**Background**

A packaging company runs its own handling cells and pays for their repairs. People now lift flat sheets and cartons between benches and machines all day. The company wants a six-axis collaborative robot arm with a vacuum gripper to do this beside them, without a fence. About 5,000 a year will be built for its sites and for similar operators.

**Goals**

- Reach 1,300 mm and carry 12.5 kg on the tool face, gripper included.
- Turn at 120°/s at base and shoulder and 180°/s at elbow and wrists.
- Turn every axis a full turn either way where the surroundings allow; the elbow needs 145° either way.
- Return to a taught point within ±0.1 mm.
- Pick sheets and cartons of up to 4 kg, from 400 x 250 mm upward, and keep hold of them in a power cut.
- Stop on contact with a person. In a power cut, sink no more than 30 mm at the tool face from standstill.
- Let the operator's own fitters open and exchange any joint with hand tools.

**Constraints**

- Mass with gripper: 38 kg at most, for two people to lift.
- Sealing: IP54, indoors, with cardboard dust and splashes.
- Supply from an existing control box: 48 V DC, 350 W in usual work, 615 W at most, with an RS-485 bus. Shop air comes in a 6 mm hose.
- The bench has four M8 threads on a 170 mm circle, and two 8 mm dowels opposite each other on that circle, midway between threads.
- Tool face to ISO 9409-1-50-4-M6, with an eight-pole M8 connector giving 24 V beside it.
- Cost to make, without the control box: about €9,000.

# The design

**What the load asks of the joints**

1. **The shoulder sets the scale.** At full reach the payload asks 12.5 × 9.81 × 1.3 = 159 N m. With the arm's own weight I estimate 283 N m, still to be measured. At wrist 1 the tool face can stand √(119.9² + 116.6²) = 167 mm off the axis, which asks 21 N m. At the elbow, with the forearm level, the payload asks up to 12.5 × 9.81 × (0.572 + 0.167) = 91 N m.

2. **Three joint sizes, one layout.** A single size would be simplest to stock. But the large gear weighs 3.05 kg and the small one 0.57 kg, so large gears in three wrists would add 7.4 kg near the tool, or about 89 N m at the shoulder. Six separate sizes would multiply tooling and spares. I use large at base and shoulder, medium at the elbow and small in the wrists.

| Joint | Payload asks | Continuous | Limit | Brake slips |
|---|---|---|---|---|
| Shoulder | 159 N m | 281 | 330 | 435 |
| Elbow | 91 N m | 140 | 150 | 200 |
| Wrists | 21 N m | 45 | 54 | 63 |

**An arm that passes itself**

3. **Links side by side.** A forked elbow would support both ends of its axis, but the forearm would fold into the fork. Here the upper tube lies 176 mm beside the base axis and the forearm runs 136.7 mm beside the upper tube. With radii of 54 and 43 mm, 39.7 mm stays free between the tubes. The elbow folds 165° either way before wrist 1 nears the shoulder.

4. **Aluminium tubes.** The lengths between axes are 612.7 and 571.6 mm. The tubes are 108 x 4 and 86 x 3 mm, in 6061-T6. If the shoulder brake slips, the upper tube's weakest section sees 435,000 × 54 / (1.62 × 10⁶) = 14.5 MPa, against a yield of about 240. Carbon fibre would be lighter, but the cost aim rules it out. Forged and turned ends are bonded in over 22 mm, with two dowels each to clock the axes.

**Inside each joint**

5. **Strain wave gear, 101 to 1.** A planetary gear is cheaper, but 3 arcminutes of play would be 1.1 mm at 1,300 mm. The strain wave gear has practically no play, is hollow, and brings its own crossed roller bearing for the tilting load. The large motor gives 3.9 × 101 × 0.75 = 295 N m, so the gear's 281 N m rules. Medium and small motors give 144 and 45 N m.

6. **Two encoders.** One ring sits on the motor shaft and a 20-bit ring on the output. One output step is 2π × 1,300 / 2²⁰ = 0.008 mm at full reach. Contact is judged from motor current and the two encoders. Torque sensors in six joints would cost too much; a spoked, strain-gauged flange measures force at the tool instead.

7. **A pin brake that slips.** An ordinary spring brake needs a coil that holds off the whole clamping force, 930 N in the large joint. Here that force always clamps a six-armed star on the motor shaft, and a small pin drops between its arms when power fails. The coil holds the pin up with 0.17² × 60 = 1.7 W. The joint slips at 2 × 930 × 0.15 × 0.0154 × 101 = 434, or about 435 N m, above the controller's limit. The price is free travel of up to 60/101 = 0.6° before the pin catches.

8. **Wires through the axis.** Outside cables would snag on people and cartons. The trunk runs in a plastic sleeve through each hollow shaft and twists between its tie and the sleeve's mouth: 166 mm at base and shoulder, 133 at the elbow, 124 at the wrists. Thick wires would not bear this, so as far as the elbow each supply pole is four AWG20 wires behind a 16 A fuse.

**Keeping dust out of turning seams**

9. **Dry seals outside, a lip seal inside.** At each turning seam, foam squeezed from 1.5 to 1 mm presses a PTFE ring against the housing. A lip seal and three O-rings keep grease in the gear. Rubber bands cover the radial screws, and foam gaskets lie under caps and foot cover.

**A gripper for sheets**

10. **Four cups on slotted rails.** The cups cover 336 x 174 mm, inside the smallest carton. At the base's full swing, 4 kg needs 4 × 9.81 + 4 × 5.7 / 0.5 = 85 N, taking friction as 0.5. The cups give 4 × 42 = 168 N. Slotted rails let the operator move cups without new parts. The air valve is normally open, so the ejector keeps pulling in a power cut.

11. **The air hose runs outside.** In the wrists a 6 mm hose would take most of the sleeves' 9 mm bore and crowd the twisting wires, so it is strapped to the tubes, with the valve's two thin wires beside it and loops at elbow and wrist.

**How each family is made**

- Joint housings: die-cast A380, then milled. At 30,000 a year, dies beat milling from solid. Cores taper by 1° or more and machined bores carry 0.6 mm of stock.
- Elbow bend: gravity die-cast A356 round a sand core, since no straight slide can leave its curved room.
- Foot and tube ends: forged rings, turned. Tool body: turned from tube.
- Tubes and rails: sawn from drawn or extruded stock.
- Output flanges, end plates, shafts, brake nuts, sensor flange, centring boss: turned.
- Caps and wire sleeves: injection moulded, with draft.
- Foot cover, heat plates, reader plates, brake stars, spacers and friction rings, wire anchors, adapter, cup brackets: blanked from sheet, some then bent.
- Drive boards and tool board: placed and reflowed.
- Gaskets and backing rings: die-cut foam. Slide rings: turned PTFE. Seam bands: moulded rubber.
- Bought: gears, frameless motors, bearings, encoders, solenoids, connectors, cups, valve and ejector.

**Assembly and repair**

1. Bond the stator into its housing and lay the encoder lead in its groove.
2. Build shaft, rotor, end plate, gear and bearings as a cartridge on the bench.
3. Slide it in from the output end. The end plate guides it before the magnets reach the stator.
4. Fit output encoder, flange and sleeve; from the cap end, stack the brake and fit heat plate, solenoid and board.
5. Join the links from the foot outward, feeding the trunk through. Slip each band on first, shut the seam with radial screws and roll the band over them.
6. Fit the foot cover, bolt the arm down, tie the trunk to its anchors, fit the caps, then add gripper and hose.

For repair, a cap gives access to board and solenoid and, with the board off, to the brake nut. With the trunk's ties cut and its plugs pulled, rolling a band aside and removing eight or ten screws parts a seam.

**Check against the brief**

- Reach 1,300 mm: met; the wrist centre reaches 612.7 + 571.6 + 119.9 = 1,304 mm.
- Payload 12.5 kg: missed by about 1% for endless holding at full reach, 283 against 281 N m. It stays under the 330 N m limit, and the controller must cut long holds there short, so that the shoulder's mean torque keeps within 281 N m. A load centred beyond 1,300 mm asks more, and must be reduced there. The elbow has 140 − 91 = 49 N m left for the forearm's own weight, which is still to be calculated.
- Speeds: met at 120 and 180°/s by motors rated at 2,020 and 3,030 rpm, but missed in lifting the full load at full reach. Full torque and speed together would take 330 × 2.09 = 690 W at the shoulder before losses, so the box plans within 615 W. That lift would take 283 × 2.09 / 0.75 = 789 W, so it runs slower; the buyer has yet to be asked.
- Turning range: the bare arm's joints allow it, elbow ±165°, but the trunk's twist at full turns is to be tested. Missed with the gripper on: its frame meets the forearm, so the controller limits wrists 1 and 2. Will that do for the buyer? A frame slim enough to pass would steady cartons less. Whether the air hose's free end follows a full turn of the base is to be tested. There are no hard stops, and neither encoder tells one whole turn from the next, so the controller must store the count through a power cut or the trunk may be overwound.
- Repeatability ±0.1 mm: to be tested.
- Sheets of 4 kg, held in a power cut: met by calculation on airtight surfaces while air lasts, at rest or in a steady swing; porous board is to be tested. The brakes' jolt in a cut at speed must be checked against the (168 − 39) × 0.5 / 4 = 16 m/s² that the cups bear sideways. Missed once the air fails: there is no check valve, so they drop. One must go between ejector and cups, with a normally closed valve that lets air in for release. Their places, their hoses and the second valve's wires have to be worked out; how long board then holds is to be tested.
- Stop on contact: to be tested with the controller.
- Sinking 30 mm: missed by calculation at full load and reach. Free travel of shoulder, elbow and wrist 1 adds up to about 23 mm, before any slip, and the falling shoulder then slips 0.6 × 283 / (435 − 283) = 1.1°, or 25 mm more. When power fails, the drive boards must short the motor windings from a stored charge, so that the arm creeps onto its pins. Free travel leaves 30 − 23 = 7 mm for the slip of all joints together; the circuit, its charge and the windings' resistance have to be worked out to keep within that, and the sinking left is to be tested.
- Repair by own fitters: met with hand tools, but two supply plugs must have their housings removed to leave the base and shoulder shafts. Tubes are exchanged with their bonded ends.
- Mass 38 kg: not yet shown; the estimate is 34.5 kg, and the first arm must be weighed with the changes still to come.
- IP54: to be tested.
- Supply: met at 48 V, with the box's planning, an RS-485 pair and a 6 mm air hose; the 350 W of usual work is to be tested.
- Bench, tool face and connector: met, with four M8 holes and two 8 mm dowel seats on 170 mm, four M6 threads on 50 mm round a 31.5 mm recess, and eight poles with 24 V.
- €9,000: not costed; the parts list must be priced before release. Shared joint parts, castings, aluminium tubes and the absence of joint torque sensors serve it.

Weak spots that stay open:

- Trunk wires at base, shoulder and wrists have little twist to spare and need a life test.
- With two wrists near their ends, the hose loop draws tight, to an estimated 11 mm bend at its clip. A kink there would starve the cups, so the loop must be lengthened to suit the hose's smallest bend, then tried for snagging on people and cartons.
- The tool flange measures up to an estimated 100 N, less than the 123 N of a full payload, so its spokes or its amplifier's gain must be changed.
- Brake wear of 0.1 mm costs 7 to 8% of the slip torque, so the nut stays adjustable.

**An arm that sinks and cups that let go**

The model that follows still lacks the changes against sinking, failing air, a kinked hose and the flange's short range, and they hold up its release. The limits on the wrists' turns are set in the controller; the one on long holds is still to be added.

design.py (build123d, millimetres) builds the pieces and their assembly, and ends with product, the parts list, where each made piece names the folder of its shop programs. Its other words: bodies: what moves as one, the first standing still; joins: how the copies of a body hold; joints: a tree, each at 0 in the pose drawn; stops: copies that meet at the end of a range; couples: gears, screws, belts and cables; order: each copy with the way it comes from, and how far; show: about six seconds of the product at work; stands: false if it is held, hung or bolted down; mounted: what a wall, door or bench holds; yearly: how many are made in a year; spec: the ratings, loads, sizes and flows of such a product; drives: what moves each axis; tools: tool points with their payload; harnesses: wires and cables with their ends, holds and runs, cut to length. Part 1 of 3:

FILE: design.py
"""Six-axis collaborative arm, 1300 mm reach and 12.5 kg payload, with a four-cup vacuum gripper."""
import math
from collections import defaultdict
from dataclasses import dataclass, replace
from functools import cache

from build123d import *


# ---- Axes
SHOULDER_HEIGHT = 180.7
UPPER_ARM = 612.7
FOREARM = 571.6
TOOL_REACH = 116.6  # axis 5 to the tool face
BEND_DROP, BEND_REACH = 74.7, 72  # elbow seam to the forearm's axis; elbow axis to the forearm's seam
POSE = {"base": 60, "shoulder": 5.5, "elbow": -67.5, "wrist 1": 211, "wrist 2": 89, "wrist 3": 18}
ELBOW_FOLD = 165  # the joint turns 360 either way, but wrist 1 meets the shoulder soon after this
RATIO = 101  # 200 and 202 teeth, the toothed ring as output

# ---- Threads, all locked with thread glue: pitch, clearance hole, socket head, countersunk head and its height, key
PITCH = {2: 0.4, 3: 0.5, 4: 0.7, 5: 0.8, 6: 1, 8: 1.25}
CLEAR = {2: 2.4, 3: 3.4, 4: 4.5, 5: 5.5, 6: 6.6, 8: 8.5}
HEAD = {2: 3.8, 3: 5.5, 4: 7, 5: 8.5, 6: 10, 8: 13}
SUNK_HEAD = {3: (6.72, 1.86), 4: (8.96, 2.48), 5: (11.2, 3.1)}
KEY = {2: 1.5, 3: 2.5, 4: 3, 5: 4, 6: 5, 8: 6}

# ---- Common to all joints
FIT, WIDE_FIT = 0.02, 0.04  # off the radius of a spigot that slides into its bore, or into a wide milled one
TIGHT = 0.008  # on the radius of a bearing's seat
BAND_STRETCH = 0.6  # off the radius of a rubber band
LEAD = 0.4  # lead-in chamfer
SLIDE_RING, BACKING, BACKING_SEATED = 0.8, 1.5, 1  # closed-cell foam presses the PTFE ring against the turning housing
SEAM_GAP = SLIDE_RING + BACKING_SEATED
SEAM_SINK = 0.3  # seam screws under the band's seat
STOCK = 0.6  # in the machined bores of castings, and on the seats of the posts
FLANGE_LOW, FLANGE_TOP, PILOT_TOP = -5, 2, 4
TEETH_LOW, GEAR_LOW = 5, 9.5
ENTRY_TOP = GEAR_LOW + 0.5  # the housing's step stays behind the gear's face, so the reader's plate bears on the gear alone
BEARING_WALL, BEARING_WIDTH = 6, 7  # series 68, with C3 clearance for the m5 seats
END_PLAY = 0.3  # under the front bearing; the rear one locates the shaft
ABUTMENT = 1.5  # the shaft's shoulder over the front bearing's seat, which bears on the inner ring alone
READER_OUT, READER_SCREWS, READER_HEAD, READER_PLATE, AIR_GAP = 7, 8, 3, 2, 0.5  # its screws outside the toothed ring, and between them; heights
READER_TOP = GEAR_LOW - READER_PLATE
GROOVE, GROOVE_DEPTH, LEAD_WINDOW = 12, 2, 8  # the reader's lead passes the gear in a groove that runs out through the mouth, and its plug a window to the port
GLAND = {1: (1.5, 0.75), 1.5: (2, 1.15)}  # an O-ring's cord: width and depth of its groove, which squeeze it by a quarter
MOTOR_NOTCH, MOTOR_LEADS, MOTOR_POCKET = 12, -18, 2  # the way of the motor's leads through the stator's stop, its angle, and their pocket in the potting
BRAKE_SEAT, BRAKE_FLAT, BRAKE_DISC = 25, 11.5, 36
SHIM, STAR, SPRING, NUT, NUT_TRAVEL, TRACK = 1, 2, 4.5, 4, 1, 1.5  # heights in the brake stack
SPRING_TURNS, SPRING_WAVES = 4, 4.5
NUT_LOW = 4 * SHIM + STAR + SPRING
TRACK_LOW = NUT_LOW + NUT + NUT_TRAVEL
STACK_TOP = TRACK_LOW + TRACK
TRACK_SEAT, TRACK_OUTER, NUT_PINS = 23, 29, 32  # the motor encoder's ring sits on the shaft, inside the nut's spanner holes
TRACK_R = (TRACK_SEAT + TRACK_OUTER) / 4
POST, POST_SEAT, PLATE, BOARD, TIE_HOLE, PEG = 16, 8, 4, 1.6, 4, 1.3
PAD, PAD_SEATED = 4, 3
ANCHOR, ANCHOR_WIDTH, FINGER_TIP = 1.5, 8, 4.5  # the trunk is tied to the anchor's finger, on the joint's axis
WRAP, WRAP_OVER, TIE, TIE_THICK, TIE_HEAD = 6, 2, 2.5, 1, 4.5  # soft tape keeps finger and tie off the wires; how far it reaches over the tie's middle
RIB, WALL, SLEEVE_WALL, SLEEVE_RIM, SLEEVE_ROOT = 5.5, 3, 1.5, 2, 0.8
# The brake pin waits 0.7 over the star, and drops 0.8 past it. Its spring, 3 N on 3 g, takes it through the star in 2 ms, which is the time between two spokes at full speed.
BRAKE_RISE, PIN_GAP, PIN_STROKE, PIN_EDGE, PIN_SPRING = 4, 0.7, 3.5, 0.1, (2.5, 3.5)  # the stack over the posts' seats; newtons dropped and lifted
PIN_TIP = BRAKE_RISE + 2 * SHIM + STAR + PIN_GAP - POST - PLATE  # from the heat plate's top
SOLENOID_D, SOLENOID_H, SOLENOID_NOSE, NOSE_LENGTH, COIL_OHMS = 13, 24, 8, 10, 60
PLUNGER_LOW, PLUNGER_TOP, POLE, POLE_TIP = 5, 14, 5, 1  # the pole is a slim cone, for its pull at the full stroke: its length, and the radius of its tip
CAP_WALL, CAP_FLOOR, CAP_LIP, CAP_BOSS, CAP_SOCKET = 2.2, 2.5, 5, 5, 4  # sockets under the bosses locate the cap on its standoffs
CAP_NOTCH, NOTCH_WALL = 20, 2
MOUTH_RIM, LIP_PLAY = 2.1, 0.2  # the wall round the rebate in which a large cap's locating lip lies, and their play a side
ROTOR_HUB, ROTOR_RIM, ROTOR_WEB = 2, 6, 6  # the wider rotors are hollowed from both sides
GASKET, GASKET_SEATED = 2, 1.35


@dataclass(frozen=True)
class Drive:
    """A drive board with its brake."""
    name: str
    r: float
    hole: float
    notch: tuple  # where the wire notch begins, and its width
    screw_r: float
    screw_angles: tuple
    post_r: float
    post_angles: tuple
    star_r: float
    pin_r: float
    pad: tuple  # x, y, length, width of the thermal pad under the power stage
    fuse: int  # amps, in the outlet to the next, thinner trunk
    trunk_r: float
    wrap_r: float
    waist: float  # of the anchor's finger, over its foot
    pegs: tuple = ()  # of the heavy supply sockets
    pin_angle: float = 120

    finger = property(lambda d: d.waist + FINGER_TIP)
    anchor_angle = property(lambda d: sum(d.screw_angles[1:]) / 2)
    anchor_post = property(lambda d: polar(d.screw_r, d.screw_angles[2] - d.anchor_angle))


@dataclass(frozen=True)
class Joint:
    """One size of joint. Its z runs toward the cap and its x toward the side port.
    Housing and cap have their origin where the two axes cross, the pieces inside at the output seam."""
    name: str
    r: float  # barrel
    out: float  # port axis to the output seam
    port: float  # joint axis to the port's end
    band: float
    rim: float  # wall under the band
    mouth: tuple  # height and slant of the cap's seat
    crown: tuple  # cap: height, tilt, rise of the dome, edge radius
    m: int  # thread of the seam, gear and output screws
    screws: tuple  # how many of each
    lengths: tuple  # and how long
    gear: int  # trade size
    gear_r: float
    gear_pcr: float
    ring_r: float
    ring_pcr: float
    pilot_r: float
    gear_top: float
    teeth: float
    roller: float
    brim: float
    end_plate: float
    web: float
    stator_r: float
    gap_r: float
    stack: float
    winding: float
    front: int  # shaft bearing bores
    rear: int
    bore: float
    post_r: float
    post_angles: tuple  # of the cap's screws
    posts: tuple  # the length of the standoff under each
    drive: Drive
    torque: tuple  # motor; joint without end, the lesser of the gear's rating and the motor's at 75%; the controller's limit
    speed: int
    amps: float  # of the motor without end
    spring: tuple  # the brake's: strip, squeeze, newtons
    reader_angle: float  # midway between two gear screws
    window: float  # height of the window for its lead
    cord: float  # of the O-rings that keep the grease in
    seals: tuple  # their bores at the output flange and on both sides of the flexspline's brim
    trunk: float  # across the wires in the shaft
    spout: float  # of their sleeve, beyond the seam
    anchor_rise: float  # their anchor over the board
    guard: float = 0  # a collar that keeps the trunk's slack off the brake star
    flank: tuple = (1, -1.5)  # the cap's wall beyond the barrel's radius, level with the port's axis and at the crown
    notch_r: float = 3.4  # round the cap's screws
    notch_blend: float = 0  # in the inside corners of those notches
    lip: float = 0  # how deep the cap's locating lip enters the housing

    seat_r = property(lambda s: s.r - 2)
    port_r = property(lambda s: s.seat_r - s.rim)
    spigot = property(lambda s: s.band - 1)
    entry_r = property(lambda s: max(s.gear_r, s.port_r) + 0.5)
    pitch_r = property(lambda s: round(s.gear * 1.27, 1))
    cam_r = property(lambda s: s.rear / 2 - 1)
    rotor_r = property(lambda s: s.rear / 2 + 1.5)
    brim_top = property(lambda s: s.gear_top + s.brim)
    web_low = property(lambda s: s.brim_top + s.end_plate)
    rear_top = property(lambda s: s.web_low - 1.5)
    stack_low = property(lambda s: s.web_low + 2 + s.winding)
    stack_top = property(lambda s: s.stack_low + s.stack)
    sleeve_top = property(lambda s: s.stack_top + 2)
    brake_low = property(lambda s: s.sleeve_top + BRAKE_RISE)
    plate_top = property(lambda s: s.sleeve_top + POST + PLATE)
    board_top = property(lambda s: s.plate_top + PAD_SEATED + BOARD)
    tie_level = property(lambda s: s.board_top + s.anchor_rise + s.drive.waist)
    sleeve_pcr = property(lambda s: s.front / 2 + BEARING_WALL + 3.5)
    gear_screws = property(lambda s: circle_of(s.gear_pcr, s.screws[1], s.reader_angle - 180 / s.screws[1]))
    groove_at = property(lambda s: polar(s.gear_r + GROOVE_DEPTH - GROOVE / 2, s.reader_angle))
    groove_top = property(lambda s: s.window + LEAD_WINDOW / 2)  # so the window's drill breaks into an even face
    window_at = property(lambda s: (*polar(s.gear_r + GROOVE_DEPTH / 2, s.reader_angle), s.window))
    notch_at = property(lambda s: polar(s.stator_r - 1, MOTOR_LEADS))
    notch_low = property(lambda s: s.stack_top - 0.5)
    cap_posts = property(lambda s: [(*polar(s.post_r, angle), post) for angle, post in zip(s.post_angles, s.posts)])
    cap_seat = property(lambda s: Plane(Pos(0, 0, s.mouth[0]) * Rot(0, -s.mouth[1], 0)))
    port_end = property(lambda s: Pos(s.port, 0, 0) * Rot(0, 90, 0))


ARM_DRIVE = Drive("Arm", r=50, hole=19, notch=(41, 36), screw_r=44, screw_angles=(80, 195, 290), post_r=47, post_angles=(45, 135, 225, 315), star_r=38, pin_r=34, pad=(-14, -30, 26, 14), fuse=10,
                  trunk_r=2.5, wrap_r=3.5, waist=8, pegs=((33.2, -2.75), (-3.8, 31.25)))
WRIST_DRIVE = Drive("Wrist", r=38, hole=15, notch=(31, 32), screw_r=33, screw_angles=(85, 200, 280), post_r=35, post_angles=(60, 180, 300), star_r=27.5, pin_r=25, pad=(-8.5, -22.5, 17, 10), fuse=5,
                    trunk_r=2, wrap_r=2.5, waist=18)
# The brakes slip at 435, 200 and 63 N m at the joint (two faces at 15.4, friction 0.15): over the controller's limit, and about half of what the gears bear for a moment.
LARGE = Joint("Large", r=74.5, out=81.4, port=94.6, band=15, rim=4, mouth=(50, 18.5), crown=(88, 8.5, 5, 12), m=5, screws=(10, 12, 16), lengths=(12, 50, 16),
              gear=32, gear_r=71, gear_pcr=66, ring_r=55, ring_pcr=50, pilot_r=43, gear_top=40, teeth=14, roller=6, brim=3.5, end_plate=6, web=6.5,
              stator_r=55, gap_r=38, stack=28, winding=6.5, front=30, rear=40, bore=20, post_r=63, post_angles=tuple(range(30, 360, 60)), posts=(55, 45, 35, 35, 45, 55),
              drive=ARM_DRIVE, torque=(3.9, 281, 330), speed=120, amps=14.7, spring=(0.8, 1.2, 930), reader_angle=0, window=22,
              cord=1.5, seals=(88, 118), trunk=4.8, spout=17, anchor_rise=28, flank=(-0.9, -2.4), notch_r=4.2, notch_blend=1, lip=3)
MEDIUM = Joint("Medium", r=58.5, out=62, port=75, band=13, rim=3.5, mouth=(37.5, 21), crown=(69, 9, 4, 10), m=4, screws=(10, 12, 16), lengths=(10, 40, 14),
               gear=25, gear_r=55, gear_pcr=51, ring_r=42.5, ring_pcr=38.5, pilot_r=33.5, gear_top=33, teeth=11, roller=4.5, brim=3, end_plate=5, web=6,
               stator_r=42.5, gap_r=30, stack=22, winding=5.5, front=25, rear=30, bore=19, post_r=ARM_DRIVE.post_r, post_angles=ARM_DRIVE.post_angles, posts=(35, 25, 25, 35),
               drive=ARM_DRIVE, torque=(1.9, 140, 150), speed=180, amps=11, spring=(0.6, 1.3, 430), reader_angle=15, window=17,
               cord=1, seals=(68, 92), trunk=3.7, spout=22, anchor_rise=6)
SMALL = Joint("Small", r=45.5, out=61.9, port=58, band=10, rim=3, mouth=(32, 18), crown=(56, 7, 3, 8), m=3, screws=(8, 12, 16), lengths=(8, 30, 12),
              gear=17, gear_r=40, gear_pcr=37, ring_r=30, ring_pcr=27, pilot_r=22.5, gear_top=26, teeth=8, roller=3.5, brim=2.5, end_plate=4, web=5,
              stator_r=28, gap_r=18, stack=16, winding=5, front=20, rear=25, bore=15, post_r=WRIST_DRIVE.post_r, post_angles=WRIST_DRIVE.post_angles, posts=(35, 28, 35),
              drive=WRIST_DRIVE, torque=(0.6, 45, 54), speed=180, amps=3.5, spring=(0.4, 1.4, 135), reader_angle=0, window=27,
              cord=1, seals=(46, 66), trunk=2.4, spout=18, anchor_rise=6, guard=8.5)
SMALL_LONG = replace(SMALL, port=SMALL.port + 15)  # wrist 2 has a longer neck, to clear the forearm

# ---- Foot
FOOT_R, FOOT_SKIRT, FOOT_CONE = 95, 20, 80
FOOT_HEIGHT = SHOULDER_HEIGHT - LARGE.out
FOOT_PCR, FOOT_TURN = 85, 5  # four M8 on a 170 circle
FOOT_DOWEL, FOOT_SLOT, DOWEL_DEPTH = 8, 10, 9  # one 8 H7 seat and one radial slot
POCKET_R, POCKET_FLARE, BOLT_SEAT, BOLT_SINK, FOOT_BLEND = 8.5, 45, 14, 7, 15
BOLT_LENGTH = 25
BENCH_TOP = BOLT_LENGTH + BOLT_SINK - FOOT_SKIRT  # the foot stands on it; the bolts end this deep in the bench, at z = 0
COVER_R, COVER_DEPTH, COVER_PCR, COVER, COVER_SEAL = 78, 4, 74.5, 1.5, (69, 72)
SOCKET_HEIGHT, SOCKET_FACE, SOCKET_SEAT = 17, 92, 24


@dataclass(frozen=True)
class TubeEnd:
    """A flared end, bonded into its tube, with the spigot for a joint's port."""
    joint: Joint
    tube_r: float
    collar: float
    length: float


# ---- Tubes
UPPER_R, FORE_R = 54, 43
TUBE_WALL, TUBE_LAP, TUBE_SKIM, BOND = {UPPER_R: 4, FORE_R: 3}, 22, 0.3, 0.05  # the tubes are faced and bored at both ends
PIN, PIN_HOLE, PIN_LENGTH, PIN_PROUD, PIN_AT = 3, 2.98, 6, 0.9, 3  # two dowels in each spigot clock it in the tube
KEYWAY, KEYWAY_DEPTH, KEYWAY_LENGTH, KEYWAY_CORNER = 3.1, 1.6, 6, 0.75
FLARE_LAND, FLARE_BLEND = 4, 8
SHOULDER_FLARE, UPPER_END = TubeEnd(LARGE, UPPER_R, 4, 33), TubeEnd(MEDIUM, UPPER_R, 3, 13)
ELBOW_FLARE, FORE_END = TubeEnd(MEDIUM, FORE_R, 2, 21), TubeEnd(SMALL, FORE_R, 3, 12)
UPPER_TUBE = UPPER_ARM - LARGE.port - MEDIUM.port - SHOULDER_FLARE.length - UPPER_END.length
FORE_TUBE = FOREARM - BEND_REACH - SMALL.port - ELBOW_FLARE.length - FORE_END.length
BEND_END = Pos(BEND_REACH, 0, -BEND_DROP) * Rot(0, 90, 0)

# ---- Tool flange, from the seam of wrist 3; the face is ISO 9409-1-50-4-M6
TOOL_FACE = SMALL.out - TOOL_REACH
TOOL_SPIGOT_R, TOOL_SPIGOT, TOOL_RECESS_R, TOOL_RECESS, TOOL_PCR = 31.5, 6.5, 15.75, 6, 25
HUB_TOP = TOOL_FACE + 13
SPOKE_LOW, SPOKE_TOP = HUB_TOP + 3, HUB_TOP + 9
SENSOR_R, SENSOR_PCR, SENSOR_NECK = 39, 35, 19
WINDOW_R, WINDOW_W, WINDOW_ARC = 25, 10, 50  # between the spokes
FOIL, FLAP_R, FLAP = 0.4, 21, 2.5  # the gauges' carrier, and where it folds down the spokes' flanks
GAUGE_LEAD, TOOL_TIE, TOOL_PEGS = (0, -6), (-13, -14), ((-28, 7.8), (-30.5, 7.8))
SEAL_R, SEAL_LOW, SEAL_GROOVE = 30.6, TOOL_FACE + 9, 2
TOOL_POST, TOOL_SOCKET_Z, TOOL_SOCKET_FACE, TOOL_SOCKET_SEAT = 5, -18, 44.2, 14
TOOL_SOCKET_LENGTH, DUST_CAP = 11, 7
PATCH, PATCH_FACE, PATCH_TURN = 8, 44, 24  # the shallow recess beside the socket has a flat floor

# ---- Gripper, from the tool face. It is for sheets and cartons up to 4 kg, which its cups hold twice over at the base's full swing.
RAIL, SLOT, SLOT_LIP, SLOT_DEPTH = 20, 5, 1.8, 6.5  # 20 x 20 profile, slot 5
LONG_RAIL, LONG_Y, CROSS_X = 330, 92, 42
CROSS_RAIL = 2 * LONG_Y - RAIL
ADAPTER, ADAPTER_WIDTH, ADAPTER_Y = 4, 84, 32
BOSS, BOSS_STUB, DOWEL_HOLE = 5, 12, 6.03
RAIL_Z = -ADAPTER - RAIL / 2
CUP_X, CUP_Y, CUP_DROP = 148, 67, 16
BRACKET, BRACKET_WIDTH, BRACKET_REACH, BRACKET_SCREWS = 2, 28, 47, 13
TEE_ARM, TEE_R, TEE_NECK, TEE_NECK_R, TEE_RING = 20, 6.25, 6.5, 4, 1.5
BINDING, BINDING_AT = 1, 5.3  # the wire that ties a tee to its rail, and where it lies on the tee's neck
VALVE, VALVE_SCREWS, VALVE_FOOT = (20, 44, 20), 28, 8.5
EJECTOR, EJECTOR_SCREWS, EJECTOR_PORTS = (19, 56, 18), 42, 24
PORT_R, PORT_RISE, PORT_ARM = 5.5, 6.5, 16  # the push-in elbows on the ejector
FITTING = 12
HOSE, STRAP, STRAP_EYE = 6, 13, 4.2
CLIP_BORE, CLIP_WALL, CLIP_WIDTH, CLIP_PAD = 7.5, 1, 6, 13  # the white clip that holds the supply hose on wrist 1
CLIP_ANGLE, CLIP_Z, CLIP_SKEW = 93, -50, 8
HOSE_TIE, HOSE_TIE_HEAD, HOSE_TIE_Y = 3.6, (5, 6, 5.5), -48  # the white tie that holds it under a cross rail
HOSE_YAW, HOSE_PITCH = 35, 20
# The eyes of both have their z along the hose, toward the valve.
CLIP_EYE = Pos(SMALL.r + 2 * CLIP_WALL + CLIP_BORE / 2, 0, 0) * Rot(-90 - CLIP_SKEW, 0, 0)
HOSE_EYE = Pos(-7.5, 0, -20) * Rot(0, 0, -HOSE_YAW) * Rot(0, 90 + HOSE_PITCH, 0)
UPPER_STRAPS, FORE_STRAPS = (240, 433), (177, 465)
UPPER_EYES, FORE_EYES = (205, 215), (152, 134)  # where round its tube each strap holds the hose


@dataclass(frozen=True)
class Binding:
    """A wire round a long rail, twisted shut and wound round a tee's neck, which lies inward of the rail's middle and over it."""
    inward: float
    over: float
    slant: float

    lean = property(lambda b: Rot(0, b.slant, 0))
    tee = property(lambda b: b.lean * Pos(-BINDING_AT, b.inward, b.over))


UPRIGHT, SLANTED = Binding(0, 28, 0), Binding(10, 25, 22)
BINDINGS = [(SLANTED, Pos(-97, -LONG_Y, RAIL_Z)), (UPRIGHT, Pos(-2, -LONG_Y, RAIL_Z)),
            (UPRIGHT, Pos(10, LONG_Y, RAIL_Z) * Rot(0, 0, 180))]

UP = (Align.CENTER, Align.CENTER, Align.MIN)
DOWN = (Align.CENTER, Align.CENTER, Align.MAX)


# ======== Sketches and features that several pieces share
def polar(r, angle):
    return r * math.cos(math.radians(angle)), r * math.sin(math.radians(angle))


def circle_of(r, count, start=0):
    return [polar(r, start + 360 * k / count) for k in range(count)]


def draft(length, angle=1.5):
    return length * math.tan(math.radians(angle))


class Round(float):
    """The radius of a corner, where a plain number is a chamfer."""


def corner_ends(before, here, after):
    """Where the chamfer or the arc of a corner begins and ends."""
    ways = [(Vector(other[:2]) - Vector(here[:2])).normalized() for other in (before, after)]
    back = here[2] / math.tan(math.radians(ways[0].get_angle(ways[1]) / 2)) if isinstance(here[2], Round) else here[2]
    return [(here[0] + back * way.X, here[1] + back * way.Y) for way in ways]


def neighbours(corners):
    return zip(corners[-1:] + corners[:-1], corners, corners[1:] + corners[:1])


def chamfered(corners):
    """An outline of (r, z) corners; a third number breaks that corner."""
    return [p for before, here, after in neighbours(corners) for p in ([here] if len(here) == 2 else corner_ends(before, here, after))]


def section(corners, at=Location()):
    """The half section of a round piece."""
    rounds = [corner for corner in corners if isinstance(corner[-1], Round)]
    with BuildSketch(Plane(at * Plane.XZ.location)) as half:
        Polygon(*chamfered([corner[:2] if corner in rounds else corner for corner in corners]), align=None)
        for r, z, radius in rounds:
            fillet(half.vertices().sort_by_distance((r, z, 0))[0], radius)
    return half.sketch


def ring_outline(inner, outer, low, high):
    return [(inner, high), (outer, high), (outer, low), (inner, low)]


def turned(corners):
    with BuildPart() as piece:
        revolve(section(corners), Axis.Z)
    return piece.part


def drill(spots, z, d, depth):
    """Holes from the level z, upward if depth is positive."""
    with Locations(*[(x, y, z) for x, y in spots]):
        Cylinder(d / 2, abs(depth), align=UP if depth > 0 else DOWN, mode=Mode.SUBTRACT)


def tap(spots, z, m, depth):
    """Blind threads, drilled two pitches deeper."""
    drill(spots, z, m, depth)
    drill(spots, z, m - PITCH[m], depth + math.copysign(2 * PITCH[m], depth))


def seam_screws(s):
    """The radial screws of a seam whose port ends at z = 0 and looks up."""
    count = s.screws[0]
    return [Rot(0, 0, (k + 0.5) * 360 / count) * Pos(s.seat_r - SEAM_SINK, 0, -s.spigot / 2) * Rot(0, 90, 0) for k in range(count)]


def countersink_seam(s, at):
    head, height = SUNK_HEAD[s.m]
    with Locations(*[at * screw for screw in seam_screws(s)]):
        Cylinder(CLEAR[s.m] / 2, 2 * s.rim + 1, mode=Mode.SUBTRACT)
        with Locations((0, 0, -height)):
            Cone(s.m / 2, head / 2 + 0.5, height + 0.5, align=UP, mode=Mode.SUBTRACT)


def tap_seam(s):
    deep, core = s.lengths[0] + 1.5, (s.m - PITCH[s.m]) / 2
    drilled = deep + 2 * PITCH[s.m]
    with Locations(*seam_screws(s)):
        add(turned([(0, 0), (s.m / 2, 0), (s.m / 2, -deep), (core, -deep), (core, -drilled), (0, -drilled - 0.6 * core)]), mode=Mode.SUBTRACT)


def machine_port(s, at):
    """The bore, its lead-in and the screw holes of a port."""
    bore = [(0, 1), (s.port_r + LEAD + 1, 1), (s.port_r, -LEAD), (s.port_r, -s.spigot), (0, -s.spigot)]
    revolve(section(bore, at), Axis.Z.located(at), mode=Mode.SUBTRACT)
    countersink_seam(s, at)


def band_seat(s):
    return turned([(0, 0), (s.seat_r, 0), (s.seat_r, -s.band - 0.5), (0, -s.band - 0.5)])


def port_cone(s, depth):
    """The room that a port's slide leaves."""
    return turned([(0, 0), (s.port_r - STOCK, 0), (s.port_r - STOCK - draft(depth, 1.2), -depth), (0, -depth)])


def leaning(shape, angle):
    """The shape sheared so that its level faces rise toward the port while its walls stay upright."""
    return shape.transform_geometry(Matrix([[1, 0, 0, 0], [0, 1, 0, 0], [math.tan(math.radians(angle)), 0, 1, 0], [0, 0, 0, 1]]))


# ======== Castings
def housing_neck(s):
    """The side port, which flares into the barrel in a blend that is widest at the flanks."""
    radius, end, rings = s.r - 1, s.port - s.band, []
    for t in (0, 0.2, 0.4, 0.6, 0.8, 1, None):
        points = []
        for y, z in circle_of(radius, 32, 90):
            root = math.sqrt((s.r - 0.4) ** 2 - y * y)
            spread = z / radius * (2 + 0.4 * s.r * (y / radius) ** 2)
            points.append(Vector(0, 0.98 * y, z + spread) if t is None else Vector(root + (end - root) * (1 - t) ** 2, y, z + spread * t * t))
        rings.append(Wire(Edge.make_spline(points, periodic=True, parameters=list(range(33)))))
    return Solid(Shell([Face(rings[0]), *Shell.make_loft(rings[:-1]).faces(), *Shell.make_loft(rings[-2:], True).faces(), Face(rings[-1])])).fix()


@cache
def housing_skin(s):
    end = SEAM_GAP - s.out
    with BuildPart() as skin:
        revolve(section([(0, 2 * s.r), (s.r, 2 * s.r), (s.r, end, 0.6), (0, end)], Rot(0, 0, 180)), Axis.Z)
        add(housing_neck(s))
        split(bisect_by=s.cap_seat, keep=Keep.BOTTOM)
        add(s.port_end * band_seat(s))
    return skin.part


def barrel_room(s):
    floor, high = s.web_low + s.web - s.out, s.r + 10
    return turned([(0, high), (s.r - WALL, high), (s.r - WALL - draft(high - floor, 1), floor), (0, floor)])


def mouth_rebate(s):
    """Takes the cap's locating lip"""
    (level, slant), radius, depth = s.mouth, s.r - MOUTH_RIM, s.lip + 0.5
    return leaning(turned([(0, level + 1), (radius + draft(1, 3), level + 1), (radius - draft(depth, 3), level - depth), (0, level - depth)]), slant)


@cache
def cap_core(s):
    """The room round the motor sleeve and its ribs"""
    floor, top = s.web_low + s.web - s.out, s.sleeve_top + STOCK - s.out
    foot = s.stator_r + WALL + draft(top - floor)
    with BuildPart() as core:
        add(barrel_room(s))
        revolve(section([(0, top), (s.stator_r + WALL, top), (foot, floor + 1), (foot + 1, floor), (0, floor)]), Axis.Z, mode=Mode.SUBTRACT)
        if s.guard:
            inner, outer, lean = s.drive.star_r + 1, s.stator_r + WALL, draft(s.guard, 2)
            revolve(section([(inner + lean, top + s.guard), (outer - lean, top + s.guard), (outer, top), (inner, top)]), Axis.Z, mode=Mode.SUBTRACT)
        for angle in s.post_angles:
            with BuildSketch(Plane(Rot(0, 0, angle) * Plane.YZ.location)):
                with Locations((0, floor)):
                    Trapezoid(RIB + 2 * draft(top - floor, 1), top - floor, 89, align=(Align.CENTER, Align.MIN))
            extrude(amount=s.r, mode=Mode.SUBTRACT)
        if s.lip:
            add(mouth_rebate(s))
    return core.part


@cache
def port_core(s):
    """The port's room: open to the barrel above the web, closed by the gear's wall below it"""
    floor = s.web_low + s.web - s.out
    with BuildPart() as core:
        add(s.port_end * port_cone(s, s.port))
        revolve(section([(0, floor + 1), (s.r - 8, floor + 1), (s.r - 1, floor - 2.5), (s.r - 1, -s.out), (0, -s.out)], Rot(0, 0, 180)), Axis.Z, mode=Mode.SUBTRACT)
        add(barrel_room(s), mode=Mode.SUBTRACT)
    return core.part


def gear_bore(s):
    """Seats of the gear and the stator, from the seam"""
    return [(0, s.sleeve_top + STOCK), (s.stator_r - 2, s.sleeve_top + STOCK), (s.stator_r - 2, s.stack_top), (s.stator_r, s.stack_top), (s.stator_r, s.web_low, LEAD),
            (s.gear_r, s.web_low), (s.gear_r, ENTRY_TOP), (s.entry_r, ENTRY_TOP), (s.entry_r, SEAM_GAP + LEAD), (s.entry_r + LEAD + SEAM_GAP, 0), (0, 0)]


@cache
def make_housing(s):
    with BuildPart() as housing:
        add(housing_skin(s))
        add(cap_core(s), mode=Mode.SUBTRACT)
        add(port_core(s), mode=Mode.SUBTRACT)
        revolve(section(gear_bore(s), Pos(0, 0, -s.out)), Axis.Z, mode=Mode.SUBTRACT)
        machine_port(s, s.port_end)
        drill(s.gear_screws, s.web_low - s.out, s.m, s.web + 2)
        drill([s.groove_at], -s.out, GROOVE, s.groove_top)
        with Locations(Pos(0, 0, -s.out) * Pos(s.window_at) * Rot(0, 90, 0)):
            Cylinder(LEAD_WINDOW / 2, LEAD_WINDOW, mode=Mode.SUBTRACT)
        drill([s.notch_at], s.notch_low - s.out, MOTOR_NOTCH, s.guard + 4)
        drill([post[:2] for post in s.cap_posts], s.sleeve_top - s.out, POST_SEAT, 1)
        tap([post[:2] for post in s.cap_posts], s.sleeve_top - s.out, 3, -9)
    return housing.part


def bend_sweep(radius):
    s = MEDIUM
    with BuildPart() as bend:
        with BuildLine(Plane.XZ):
            FilletPolyline((0, -s.band), (0, -BEND_DROP), (BEND_REACH - s.band, -BEND_DROP), radius=s.r)
        with BuildSketch(Plane.XY.offset(-s.band)):
            Circle(radius)
        sweep()
    return bend.part


@cache
def bend_skin():
    with BuildPart() as skin:
        add(bend_sweep(MEDIUM.r - 1))
        add([band_seat(MEDIUM), BEND_END * band_seat(MEDIUM)])
    return skin.part


@cache
def bend_core():
    """The room in the bend"""
    s = MEDIUM
    mouth = turned(ring_outline(0, s.port_r - 1, -s.band, 0))
    with BuildPart() as core:
        add(bend_sweep(s.port_r - 1))
        add([mouth, BEND_END * mouth])
    return core.part


@cache
def make_elbow_bend():
    with BuildPart() as bend:
        add(bend_skin())
        add(bend_core(), mode=Mode.SUBTRACT)
        for at in (Location(), BEND_END):
            machine_port(MEDIUM, at)
    return bend.part


# ======== Foot and tubes
def foot_outline():
    s, top = LARGE, FOOT_HEIGHT
    (inner, outer), ledge = COVER_SEAL, COVER_DEPTH + GASKET_SEATED
    return [(s.port_r, top, LEAD), (s.seat_r, top), (s.seat_r, top - s.band), (s.r - 1, top - s.band), (s.r - 1, FOOT_CONE, Round(FOOT_BLEND)), (FOOT_R, FOOT_SKIRT, Round(FOOT_BLEND)),
            (FOOT_R, 0, 0.8), (COVER_R, 0, LEAD), (COVER_R, COVER_DEPTH), (outer, COVER_DEPTH), (outer, ledge), (inner, ledge), (s.port_r - 2.5, top - s.spigot), (s.port_r, top - s.spigot)]


@cache
def make_foot():
    (x, y), (dx, dy) = polar(POCKET_R, 90 + POCKET_FLARE), polar(30, POCKET_FLARE)
    with BuildPart() as foot:
        revolve(section(foot_outline()), Axis.Z)
        drill([(FOOT_PCR, 0)], 0, FOOT_DOWEL, DOWEL_DEPTH)
        with BuildSketch():
            with Locations((-FOOT_PCR, 0)):
                SlotOverall(FOOT_SLOT, FOOT_DOWEL)
        extrude(amount=DOWEL_DEPTH, mode=Mode.SUBTRACT)
        chamfer(foot.edges().group_by(Axis.Z)[0].filter_by(lambda edge: edge.length < FOOT_PCR), LEAD)
        drill([(FOOT_PCR, 0)], 0, FOOT_DOWEL - 0.2, DOWEL_DEPTH + 1)
        with BuildSketch(Plane.XY.offset(FOOT_SKIRT)):
            with PolarLocations(FOOT_PCR, 4, 45):
                Circle(POCKET_R)
                Polygon((x, -y), (x + dx, -y - dy), (x + dx, y + dy), (x, y), align=None)
        extrude(amount=FOOT_CONE - FOOT_SKIRT, mode=Mode.SUBTRACT)
        drill(circle_of(FOOT_PCR, 4, 45), 0, CLEAR[8], FOOT_SKIRT)
        drill(circle_of(FOOT_PCR, 4, 45), FOOT_SKIRT, BOLT_SEAT, -BOLT_SINK)
        tap(circle_of(COVER_PCR, 4, 22.5), COVER_DEPTH, 3, 8)
        countersink_seam(LARGE, Pos(0, 0, FOOT_HEIGHT))
        with Locations(Pos(0, SOCKET_FACE, SOCKET_HEIGHT) * Rot(-90, 0, 0)):
            Cylinder(SOCKET_SEAT / 2, 5, align=UP, mode=Mode.SUBTRACT)
            Cylinder(8, 26, align=DOWN, mode=Mode.SUBTRACT)  # M16 x 1.5
    return foot.part


@cache
def make_foot_cover():
    with BuildPart() as cover:
        Cylinder(COVER_R - 0.3, COVER, align=UP)
        drill(circle_of(COVER_PCR, 4, 22.5), 0, CLEAR[3], COVER)
    return cover.part


@cache
def make_cover_gasket():
    return turned(ring_outline(COVER_SEAL[0] - 1, COVER_SEAL[1] - 0.3, 0, GASKET))


def tube_bore(radius):
    return radius - TUBE_WALL[radius] + TUBE_SKIM


def tube_end_outline(e):
    s, lap, neck = e.joint, tube_bore(e.tube_r) - BOND, e.length - FLARE_LAND
    wide, narrow = s.seat_r - s.lengths[0], e.tube_r - 7.5
    cone = [(wide, e.collar), (narrow, neck - 3)] if wide > narrow else []
    return [(narrow, e.length + TUBE_LAP, LEAD), (lap, e.length + TUBE_LAP, 1), (lap, e.length), (e.tube_r, e.length), (e.tube_r, neck, Round(FLARE_BLEND)),
            (s.r - 1, e.collar, Round(2 * e.collar)), (s.r - 1, 0), (s.port_r - WIDE_FIT, 0), (s.port_r - WIDE_FIT, 0.3 - s.spigot, LEAD), (wide, 0.3 - s.spigot, LEAD), *cone]


def clocking_pins(e):
    """On the tube's bore, with z outward."""
    return [Rot(0, 0, angle) * Pos(tube_bore(e.tube_r), 0, e.length + PIN_AT) * Rot(0, 90, 0) for angle in (0, 180)]


@cache
def make_tube_end(e):
    with BuildPart() as end:
        revolve(section(tube_end_outline(e)), Axis.Z)
        tap_seam(e.joint)
        with Locations(*clocking_pins(e)):
            Cylinder(PIN_HOLE / 2, PIN_LENGTH, align=DOWN, mode=Mode.SUBTRACT)
    return end.part


@cache
def make_tube(radius, length):
    inner, bore, deep = radius - TUBE_WALL[radius], tube_bore(radius), TUBE_LAP + 1
    with BuildPart() as tube:
        revolve(section([(bore, length, LEAD), (radius, length), (radius, 0), (bore, 0, LEAD), (bore, deep), (inner, deep), (inner, length - deep), (bore, length - deep)]), Axis.Z)
        with BuildSketch(Plane.XY, Plane.XY.offset(length - KEYWAY_LENGTH)):
            RectangleRounded(2 * (bore + KEYWAY_DEPTH), KEYWAY, KEYWAY_CORNER)
        extrude(amount=KEYWAY_LENGTH, mode=Mode.SUBTRACT)
    return tube.part


# ======== Caps and seals
def cap_body(s, inset):
    height, tilt, rise, edge = s.crown
    top, corner = (0, height - inset), (s.r + s.flank[1] - inset, height - rise - inset)
    with BuildPart() as body:
        with BuildSketch(Plane.XZ) as half:
            with BuildLine():
                TangentArc(top, corner, tangent=(1, 0))
                Polyline(corner, (s.r + s.flank[0] - inset, 0), (0, 0), top)
            make_face()
            fillet(half.vertices().sort_by_distance((*corner, 0))[0], edge - inset)
        revolve(axis=Axis.Z)
    return leaning(body.part, tilt)


def cap_floors(s):
    return [(x, y, s.plate_top + post - s.out) for x, y, post in s.cap_posts]


def screw_notches(s, rise):
    return [Pos(x, y, z + rise) * Rot(0, 0, angle) for (x, y, z), angle in zip(cap_floors(s), s.post_angles)]


def screw_notch(radius, blend):
    """Round a cap's screw, and from there out through the crown's edge."""
    with BuildPart() as notch:
        with BuildSketch():
            with Locations((CAP_NOTCH / 2, 0)):
                SlotCenterToCenter(CAP_NOTCH, 2 * radius)
        extrude(amount=CAP_NOTCH, taper=-1.5)
        if blend:
            fillet(notch.edges().group_by(Axis.Z)[0], blend)
    return notch.part


def locating_lip(s):
    """It passes through the gasket into the housing all round, so the cap cannot slide down its slanted seat"""
    (level, slant), radius = s.mouth, s.r - MOUTH_RIM - LIP_PLAY
    return leaning(turned([(0, level + GASKET), (radius + draft(GASKET, 3), level + GASKET), (radius - draft(s.lip, 3), level - s.lip, LEAD), (0, level - s.lip)]), slant)


@cache
def cap_skin(s):
    low, slant = s.mouth
    with BuildPart() as skin:
        add(cap_body(s, 0))
        add(leaning(turned([(0, low + CAP_LIP + 2), (s.r - 3, low + CAP_LIP + 2), (s.r + 1.3, low + CAP_LIP), (s.r + 1.4, low), (0, low)]), slant))
        split(bisect_by=s.cap_seat.offset(GASKET_SEATED))
        if s.lip:
            add(locating_lip(s))
        with Locations(*screw_notches(s, CAP_FLOOR)):
            add(screw_notch(s.notch_r, s.notch_blend), mode=Mode.SUBTRACT)
    return skin.part


@cache
def cap_room(s):
    with BuildPart() as room:
        add(cap_body(s, CAP_WALL))
        with Locations(*screw_notches(s, 0)):
            add(screw_notch(s.notch_r + NOTCH_WALL, s.notch_blend), mode=Mode.SUBTRACT)
        if s.notch_blend:
            fillet(room.edges(Select.NEW), s.notch_blend)
        with Locations(*screw_notches(s, -CAP_SOCKET)):
            Cone(CAP_BOSS, CAP_BOSS + draft(CAP_SOCKET), CAP_SOCKET, align=UP, mode=Mode.SUBTRACT)
            Cone(3.7, 3.3, CAP_SOCKET, align=UP)
            Cylinder(CLEAR[3] / 2, CAP_SOCKET + CAP_FLOOR, align=UP)
    return room.part


@cache
def make_cap(s):
    with BuildPart() as cap:
        add(cap_skin(s))
        add(cap_room(s), mode=Mode.SUBTRACT)
    return cap.part


@cache
def make_cap_gasket(s):
    stretch = 1 / math.cos(math.radians(s.mouth[1]))
    inner, outer, uphill = (s.r - MOUTH_RIM + LIP_PLAY, s.r + 1.2, draft(GASKET_SEATED / 2, s.mouth[1])) if s.lip else (s.r - WALL, s.r + 0.5, 0)
    with BuildPart() as gasket:
        with BuildSketch():
            with Locations((uphill, 0)):
                Ellipse(outer * stretch, outer)
                Ellipse(inner * stretch, inner, mode=Mode.SUBTRACT)
        extrude(amount=GASKET)
    return gasket.part


@cache
def make_seam_band(s):
    return turned(ring_outline(s.seat_r - BAND_STRETCH, s.r - 0.6, 0.1 - s.band, -0.1))


def slide_ring_outline(s):
    return ring_outline(s.port_r + 0.1, s.r - 0.5, 0, SLIDE_RING)  # covers the whole land outside the groove of the encoder's lead


@cache
def make_slide_ring(s):
    return turned(slide_ring_outline(s))


@cache
def make_backing_ring(s):
    return turned(ring_outline(s.port_r + 0.3, s.r - 0.7, 0, BACKING))


# ======== Inside a joint
def drill_gear_holes(s):
    drill(s.gear_screws, 0, CLEAR[s.m], s.web_low)


def gland(s, bore, z, side):
    """The groove of an O-ring in the face at z, which looks to that side."""
    (width, depth), middle = GLAND[s.cord], (bore + s.cord) / 2
    return section(ring_outline(middle - width / 2, middle + width / 2, z - side * depth, z))


def reader_screws(s):
    return [(s.ring_r + READER_OUT, side * READER_SCREWS / 2) for side in (-1, 1)]


@cache
def make_reader_plate(s):
    """Lies under two of the gear's screws and carries the output encoder's reader."""
    x, y = polar(s.gear_pcr, 180 / s.screws[1])
    with BuildPart() as plate:
        with BuildSketch():
            with Locations((x, 0)):
                SlotCenterToCenter(2 * y, CLEAR[s.m] + 4, rotation=90)
        extrude(amount=READER_PLATE)
        drill([(x, -y), (x, y)], 0, CLEAR[s.m], READER_PLATE)
        drill(reader_screws(s), 0, 2, READER_PLATE)
    return plate.part


def output_flange_outline(s):
    seat, hole, hollow, floor = s.front / 2 + BEARING_WALL + FIT, s.bore / 2, s.seat_r - s.lengths[0], PILOT_TOP - BEARING_WIDTH - END_PLAY
    return [(seat, PILOT_TOP, LEAD), (s.pilot_r - FIT, PILOT_TOP, LEAD), (s.pilot_r - FIT, FLANGE_TOP), (s.port_r - WIDE_FIT, FLANGE_TOP, LEAD), (s.port_r - WIDE_FIT, -s.spigot, LEAD),
            (hollow, -s.spigot, LEAD), (hollow, FLANGE_LOW), (hole, FLANGE_LOW, 0.5), (hole, floor - 0.5), (seat - 1.5, floor - 0.5), (seat - 1.5, floor), (seat, floor)]


@cache
def make_output_flange(s):
    with BuildPart() as flange:
        revolve(section(output_flange_outline(s)), Axis.Z)
        revolve(gland(s, s.seals[0], FLANGE_TOP, 1), Axis.Z, mode=Mode.SUBTRACT)
        drill(circle_of(s.ring_pcr, s.screws[2]), FLANGE_LOW, CLEAR[s.m], FLANGE_TOP - FLANGE_LOW)
        tap(circle_of(s.sleeve_pcr, 2), FLANGE_LOW, 3, 5)
        tap_seam(s)
    return flange.part


def end_plate_outline(s):
    seat, low, face = s.rear / 2 + BEARING_WALL + FIT, s.rear_top - BEARING_WIDTH, s.web_low - s.end_plate
    hub = min(seat + 3, s.pitch_r - 1.2)
    return [(seat - 1.5, s.web_low), (s.gear_r - WIDE_FIT, s.web_low, LEAD), (s.gear_r - WIDE_FIT, face, LEAD), (hub, face), (hub, low, LEAD), (seat, low, LEAD), (seat, s.rear_top), (seat - 1.5, s.rear_top)]


@cache
def make_end_plate(s):
    with BuildPart() as plate:
        revolve(section(end_plate_outline(s)), Axis.Z)
        revolve(gland(s, s.seals[1], s.brim_top, -1), Axis.Z, mode=Mode.SUBTRACT)
        drill_gear_holes(s)
    return plate.part


def motor_shaft_outline(s, stock=0):
    top, low, collar = s.brake_low + STACK_TOP, PILOT_TOP - BEARING_WIDTH + 0.3, s.rotor_r + 1
    front, cam, rear = (r + stock for r in (s.front / 2 + TIGHT, s.cam_r + FIT, s.rear / 2 + TIGHT))  # ground m5 seats; the cam is pressed on
    shoulder = s.front / 2 + ABUTMENT
    cam_end = [(cam, TEETH_LOW, LEAD), (shoulder, TEETH_LOW), (shoulder, PILOT_TOP)] if s.cam_r > shoulder else [(cam, PILOT_TOP, LEAD)]
    return [(s.bore / 2, top), (TRACK_SEAT / 2 - FIT, top, 0.3), (TRACK_SEAT / 2 - FIT, top - TRACK), (BRAKE_SEAT / 2, top - TRACK, 0.6),
            (BRAKE_SEAT / 2, s.brake_low), (s.rotor_r - FIT, s.brake_low, LEAD), (s.rotor_r - FIT, s.stack_low), (collar, s.stack_low),
            (collar, s.rear_top), (rear, s.rear_top), (rear, s.rear_top - BEARING_WIDTH + 0.2, LEAD), (cam, s.rear_top - BEARING_WIDTH + 0.2), *cam_end,
            (front, PILOT_TOP), (front, low, LEAD), (s.bore / 2, low)]


@cache
def make_motor_shaft(s):
    with BuildPart() as shaft:
        revolve(section(motor_shaft_outline(s)), Axis.Z)
        with Locations((0, BRAKE_FLAT, s.brake_low)):  # drives the brake's spacers
            Box(BRAKE_SEAT, 2, STACK_TOP, align=(Align.CENTER, Align.MIN, Align.MIN), mode=Mode.SUBTRACT)
    return shaft.part


def wire_sleeve_outline(s):
    root, top, seat, low = s.bore / 2 - 0.6, s.board_top + 1, s.bore / 2 - 0.12, FLANGE_LOW - SLEEVE_RIM
    tip, rim, mouth = root - draft(top - low, 0.55), s.sleeve_pcr + 4, root + draft(s.spout + low, 0.55)
    return [(tip - SLEEVE_WALL, top), (tip, top), (root, FLANGE_LOW + 1.2), (seat, FLANGE_LOW + 1.2), (seat, FLANGE_LOW, Round(SLEEVE_ROOT)), (rim - draft(SLEEVE_RIM), FLANGE_LOW), (rim, low),
            (mouth + draft(s.spout + low, 1), low, Round(SLEEVE_ROOT)), (mouth, -s.spout), (mouth - SLEEVE_WALL, -s.spout, Round(1))]


@cache
def make_wire_sleeve(s):
    with BuildPart() as sleeve:
        revolve(section(wire_sleeve_outline(s)), Axis.Z)
        drill(circle_of(s.sleeve_pcr, 2), FLANGE_LOW, CLEAR[3], -SLEEVE_RIM)
    return sleeve.part


@cache
def make_brake_star(drive):
    with BuildPart() as star:
        with BuildSketch() as outline:
            Circle(BRAKE_DISC / 2 + 1)
            with PolarLocations(0, 6, 30):
                Polygon((15, -5), (drive.star_r, -2), (drive.star_r, 2), (15, 5), align=None)
            fillet(outline.vertices(), 1.5)
            Circle(BRAKE_SEAT / 2 + 0.1, mode=Mode.SUBTRACT)
        extrude(amount=STAR)
    return star.part


@cache
def make_brake_spacer():
    with BuildPart() as spacer:
        with BuildSketch():
            Circle(BRAKE_DISC / 2)
            Circle(BRAKE_SEAT / 2 + 0.1, mode=Mode.SUBTRACT)
            with Locations((0, BRAKE_FLAT + 0.1)):
                Rectangle(12, 2, align=(Align.CENTER, Align.MIN))
        extrude(amount=SHIM)
    return spacer.part


@cache
def make_friction_ring():
    return turned(ring_outline(BRAKE_SEAT / 2 + 0.1, BRAKE_DISC / 2, 0, SHIM))


def brake_nut_outline():
    return [(BRAKE_SEAT / 2, NUT), (BRAKE_DISC / 2, NUT, 0.3), (BRAKE_DISC / 2, 0), (BRAKE_SEAT / 2, 0)]


@cache
def make_brake_nut():
    with BuildPart() as nut:  # M25 x 1, set to the slip torque with a pin spanner and locked with removable thread glue
        revolve(section(brake_nut_outline()), Axis.Z)
        drill(circle_of(NUT_PINS / 2, 2), 0, 2, NUT)
    return nut.part


def board_screws(drive):
    return [polar(drive.screw_r, angle) for angle in drive.screw_angles]


def wire_notch(drive):
    with BuildSketch() as notch:
        with Locations((drive.notch[0], 0)):
            RectangleRounded(40, drive.notch[1], 3, align=(Align.MIN, Align.CENTER))
    return notch.sketch


@cache
def make_heat_plate(s):
    with BuildPart() as plate:
        Cylinder(s.post_r + 5.5, PLATE, align=UP)
        extrude(wire_notch(s.drive), PLATE, mode=Mode.SUBTRACT)
        drill([(0, 0)], 0, BRAKE_DISC + 3, PLATE)
        drill([(s.drive.notch[0] - TIE_HOLE, 0)], 0, TIE_HOLE, PLATE)  # for the tie of the wires
        drill([post[:2] for post in s.cap_posts], 0, CLEAR[3], PLATE)
        drill(board_screws(s.drive), 0, 3, PLATE)
        drill([polar(s.drive.pin_r, s.drive.pin_angle)], 0, SOLENOID_NOSE, PLATE)
    return plate.part


@cache
def make_drive_board(drive):
    with BuildPart() as board:
        Cylinder(drive.r, BOARD, align=UP)
        extrude(wire_notch(drive), BOARD, mode=Mode.SUBTRACT)
        drill([(0, 0)], 0, drive.hole, BOARD)
        drill([polar(drive.post_r + 1, angle) for angle in drive.post_angles], 0, 10, BOARD)
        drill([polar(drive.pin_r, drive.pin_angle)], 0, SOLENOID_D + 2, BOARD)
        drill(board_screws(drive), 0, 3.2, BOARD)
        if drive.pegs:
            drill(drive.pegs, 0, PEG, BOARD)
    return board.part

def anchor_bar(drive):
    x, y = drive.anchor_post
    with BuildSketch() as bar:
        with Locations((x, 0)):
            SlotCenterToCenter(2 * y, ANCHOR_WIDTH, rotation=90)
            Rectangle(ANCHOR_WIDTH, ANCHOR_WIDTH, align=(Align.MAX, Align.CENTER))
        fillet(bar.vertices().sort_by_distance((x, 0, 0))[:2], 2)
        with Locations((x, -y), (x, y)):
            Circle(CLEAR[3] / 2, mode=Mode.SUBTRACT)
    return bar.sketch


@cache
def make_wire_anchor(drive):
    """A bar over the board, with a finger that stands up beside the joint's axis and has a waist for the tie."""
    x, front, back = drive.anchor_post[0], drive.wrap_r, drive.wrap_r + ANCHOR
    with BuildPart() as anchor:
        with BuildSketch(Plane.XZ) as side:
            Polygon((front, 0), (x, 0), (x, ANCHOR), (back, ANCHOR), (back, drive.finger), (front, drive.finger), align=None)
            fillet(side.vertices().sort_by_distance((front, 0, 0))[0], 2 * ANCHOR)
            fillet(side.vertices().sort_by_distance((back, ANCHOR, 0))[0], ANCHOR)
        extrude(amount=ANCHOR_WIDTH / 2, both=True)
        fillet(anchor.edges().filter_by(Axis.X).group_by(Axis.Z)[-1], ANCHOR)
        extrude(anchor_bar(drive), ANCHOR)
        with Locations(*[Pos(front, k * ANCHOR_WIDTH / 2, drive.waist) * Rot(0, 90, 0) for k in (-1, 1)]):
            Cylinder(TIE_HOLE / 2, ANCHOR, align=UP, mode=Mode.SUBTRACT)
    return anchor.part


# ======== Bought for the joints
def race_height(s):
    return s.gear_top - 2 - s.roller


def raceway(s):
    half, r, z = s.roller * 0.72, s.ring_r + 0.15, race_height(s)
    return section([(r, z + half), (r + half, z), (r, z - half), (r - half, z)])


@cache
def make_gear_outer_ring(s):
    with BuildPart() as ring:
        revolve(section([(s.ring_r + 0.3, s.gear_top), (s.gear_r - FIT, s.gear_top, LEAD), (s.gear_r - FIT, GEAR_LOW), (s.ring_r + 3, GEAR_LOW), (s.ring_r + 3, GEAR_LOW + 4), (s.ring_r + 0.3, GEAR_LOW + 4)]), Axis.Z)
        revolve(raceway(s), Axis.Z, mode=Mode.SUBTRACT)
        revolve(gland(s, s.seals[1], s.gear_top, 1), Axis.Z, mode=Mode.SUBTRACT)
        drill_gear_holes(s)
    return ring.part


@cache
def make_gear_toothed_ring(s):
    top, teeth_top = s.gear_top - 1, TEETH_LOW + s.teeth
    with BuildPart() as ring:
        revolve(section([(s.pilot_r, top), (s.ring_r, top), (s.ring_r, FLANGE_TOP, LEAD), (s.pilot_r, FLANGE_TOP, LEAD), (s.pilot_r, TEETH_LOW),
                         (s.pitch_r + 0.1, TEETH_LOW), (s.pitch_r + 0.1, teeth_top), (s.pilot_r, teeth_top)]), Axis.Z)
        revolve(raceway(s), Axis.Z, mode=Mode.SUBTRACT)
        drill(circle_of(s.ring_pcr, s.screws[2]), FLANGE_TOP, s.m, 2 * s.m + 1)
    return ring.part


@cache
def make_crossed_rollers(s):
    r, z = s.ring_r + 0.15, race_height(s)
    with BuildPart() as rollers:
        revolve(section(ring_outline(r - 0.4, r + 0.4, z - 0.4, z + 0.4)), Axis.Z)
        with Locations(*[Rot(0, 0, 10 * k + 5) * Pos(r, 0, z) * Rot(0, 45 if k % 2 else -45, 0) for k in range(36)]):
            Cylinder(s.roller / 2 - 0.05, s.roller - 0.3)
    return rollers.part


@cache
def make_gear_seal(s):
    r, z = s.ring_r, GEAR_LOW
    return turned([(r + 2.2, z + 4), (r + 3.1, z + 4), (r + 3.1, z + 0.5), (r + 0.8, z + 0.5), (r - 0.3, z + 3), (r + 0.6, z + 3.3), (r + 1.4, z + 1.3), (r + 2.2, z + 1.3)])


@cache
def make_flexspline(s):
    top, skin = s.brim_top, s.gear_top + 0.6
    with BuildPart() as hat:
        revolve(section([(s.ring_r + 2, top), (s.gear_r - 0.1, top), (s.gear_r - 0.1, s.gear_top), (s.pitch_r, s.gear_top), (s.pitch_r, TEETH_LOW),
                         (s.pitch_r - 0.6, TEETH_LOW), (s.pitch_r - 0.6, skin), (s.ring_r + 2, skin)]), Axis.Z)
        drill_gear_holes(s)
    return hat.part


@cache
def make_wave_generator(s):
    r, top, hub, ball = s.pitch_r - 0.7, TEETH_LOW + s.teeth, s.rear_top - BEARING_WIDTH, s.teeth / 2
    with BuildPart() as cam:
        revolve(section([(s.cam_r, hub), (s.cam_r + 3, hub), (s.cam_r + 3, top), (r, top), (r, TEETH_LOW), (s.cam_r, TEETH_LOW)]), Axis.Z)
        for low in (TEETH_LOW, top - 2):  # between the rings of the flexible bearing
            revolve(section(ring_outline(r - 1.2 - ball, r - 1.2, low, low + 2)), Axis.Z, mode=Mode.SUBTRACT)
    return cam.part


@cache
def make_o_ring(bore, cord):
    with BuildPart() as ring:
        Torus((bore + cord) / 2, cord / 2)
    return ring.part


@cache
def make_bearing_ring(bore, outer):
    inner_r, outer_r = (bore / 2 + 2.6, bore / 2 + BEARING_WALL) if outer else (bore / 2, bore / 2 + 2.5)
    return turned([(*corner, 0.3) for corner in ring_outline(inner_r, outer_r, 0, BEARING_WIDTH)])


def stator_slots(s):
    """Eighteen slots."""
    near, far = s.gap_r + 1.5, s.stator_r - 3.5
    with BuildSketch() as slots:
        with PolarLocations(0, 18):
            Polygon(polar(near, -4), polar(far, -6), polar(far, 6), polar(near, 4), align=None)
    return slots.sketch


@cache
def make_stator(s):
    with BuildPart() as stator:
        revolve(section(ring_outline(s.gap_r, s.stator_r - FIT, 0, s.stack)), Axis.Z)
        extrude(stator_slots(s), s.stack, mode=Mode.SUBTRACT)
    return stator.part


@cache
def make_windings(s):
    with BuildPart() as windings:
        extrude(stator_slots(s), s.stack)
        for low in (-s.winding, s.stack):
            revolve(section([(*corner, 0.4) for corner in ring_outline(s.gap_r + 1, s.stator_r - 3, low, low + s.winding)]), Axis.Z)
        with Locations(Rot(0, 0, MOTOR_LEADS) * Pos(s.stator_r - 3, 0, s.stack + 1.5)):
            Box(2 * MOTOR_POCKET, 8, s.winding, align=UP, mode=Mode.SUBTRACT)
    return windings.part


@cache
def make_rotor(s):
    with BuildPart() as rotor:
        revolve(section(ring_outline(s.rotor_r, s.gap_r - 0.6, 0, s.stack)), Axis.Z)
        hub, rim, depth = s.rotor_r + ROTOR_HUB, s.gap_r - 0.6 - ROTOR_RIM, (s.stack - ROTOR_WEB) / 2
        if rim > hub:
            for low in (0, s.stack - depth):
                revolve(section(ring_outline(hub, rim, low, low + depth)), Axis.Z, mode=Mode.SUBTRACT)
        with PolarLocations(s.gap_r - 0.6, 16):  # sixteen magnets
            Box(3, 1, s.stack, align=UP, mode=Mode.SUBTRACT)
    return rotor.part


@cache
def make_output_encoder_ring(s):
    return turned(ring_outline(s.ring_r + FIT, s.ring_r + 4, FLANGE_TOP, READER_TOP - READER_HEAD - AIR_GAP))  # centred on the toothed ring


@cache
def make_output_encoder_reader():
    with BuildPart() as reader:
        with Locations((-2, 0, 0)):
            Box(9, READER_SCREWS + 4.5, BOARD, align=DOWN)
        with Locations((-4.8, 0, 0)):
            Box(3.4, 7, READER_HEAD, align=DOWN)
        Box(5, 3.5, BOARD, align=DOWN, mode=Mode.SUBTRACT)  # the lead leaves between the ears
        drill([(0, side * READER_SCREWS / 2) for side in (-1, 1)], 0, CLEAR[2], -BOARD)
    return reader.part


@cache
def make_motor_encoder_ring():
    return turned(ring_outline(TRACK_SEAT / 2, TRACK_OUTER / 2, 0, TRACK))


@cache
def make_motor_encoder_reader():
    with BuildPart() as reader:
        Box(4, 5, 1.5, align=DOWN)
    return reader.part


@cache
def make_wave_spring(s):
    """Flat wire, wound crest to crest. It stands as fitted, 0.2 into the nut; free, it is higher by its whole squeeze."""
    strip, halves = s.spring[0], round(2 * SPRING_WAVES)
    turn = (SPRING + 0.2) / SPRING_TURNS
    levels = [k // halves * turn + k % 2 * (turn - strip - 0.03) for k in range(halves * SPRING_TURNS)]
    path = [(k + t / 4, low + (high - low) * (1 - polar(1, 45 * t)[0]) / 2) for k, (low, high) in enumerate(zip(levels, levels[1:])) for t in range(4)]
    path.append((len(levels) - 1, levels[-1]))
    edges = [Edge.make_spline([Vector(*polar(r, 360 * k / halves), z) for k, z in path], parameters=[k for k, _ in path]) for r in (BRAKE_SEAT / 2 + 0.3, BRAKE_DISC / 2)]
    with BuildPart() as spring:
        add(Solid.extrude(Face.make_surface_from_curves(*edges), (0, 0, strip)))
    return spring.part


@cache
def make_solenoid():
    with BuildPart() as body:
        revolve(section([(0, SOLENOID_H), (SOLENOID_D / 2, SOLENOID_H, 0.5), (SOLENOID_D / 2, 0), (SOLENOID_NOSE / 2, 0), (SOLENOID_NOSE / 2, -NOSE_LENGTH, 0.5),
                         (2.05, -NOSE_LENGTH), (2.05, PLUNGER_LOW - PIN_STROKE), (3.05, PLUNGER_LOW - PIN_STROKE), (3.05, PLUNGER_TOP - POLE), (POLE_TIP + 0.05, PLUNGER_TOP), (0, PLUNGER_TOP)]), Axis.Z)
        with Locations((0, 7.5, SOLENOID_H), (0, -7.5, SOLENOID_H)):  # spanner flats
            Box(SOLENOID_D, 4, 4, align=DOWN, mode=Mode.SUBTRACT)
    return body.part


@cache
def make_brake_pin():
    return turned([(0, PLUNGER_TOP), (POLE_TIP, PLUNGER_TOP), (3, PLUNGER_TOP - POLE), (3, PLUNGER_LOW), (2, PLUNGER_LOW), (2, PIN_TIP, PIN_EDGE), (0, PIN_TIP)])


@cache
def make_trunk_wrap(s):
    return turned(ring_outline(s.trunk / 2, s.drive.wrap_r, WRAP_OVER - WRAP, WRAP_OVER))


@cache
def make_trunk_tie(drive):
    """Closed round the wrap and the finger's waist, with its tail cut off."""
    back = drive.wrap_r + ANCHOR
    with BuildPart() as tie:
        with BuildSketch():
            for grow, mode in ((TIE_THICK, Mode.ADD), (0, Mode.SUBTRACT)):
                Circle(drive.wrap_r + grow, mode=mode)
                Rectangle(back + grow, 2 * (drive.wrap_r + grow), align=(Align.MIN, Align.CENTER), mode=mode)
        extrude(amount=TIE / 2, both=True)
        with Locations((back, 0, 0)):
            Box(TIE_HEAD, TIE_HEAD, TIE_HEAD, align=(Align.MIN, Align.CENTER, Align.CENTER))
    return tie.part


@cache
def make_thermal_pad(drive):
    with BuildPart() as pad:
        Box(*drive.pad[2:], PAD, align=UP)
    return pad.part
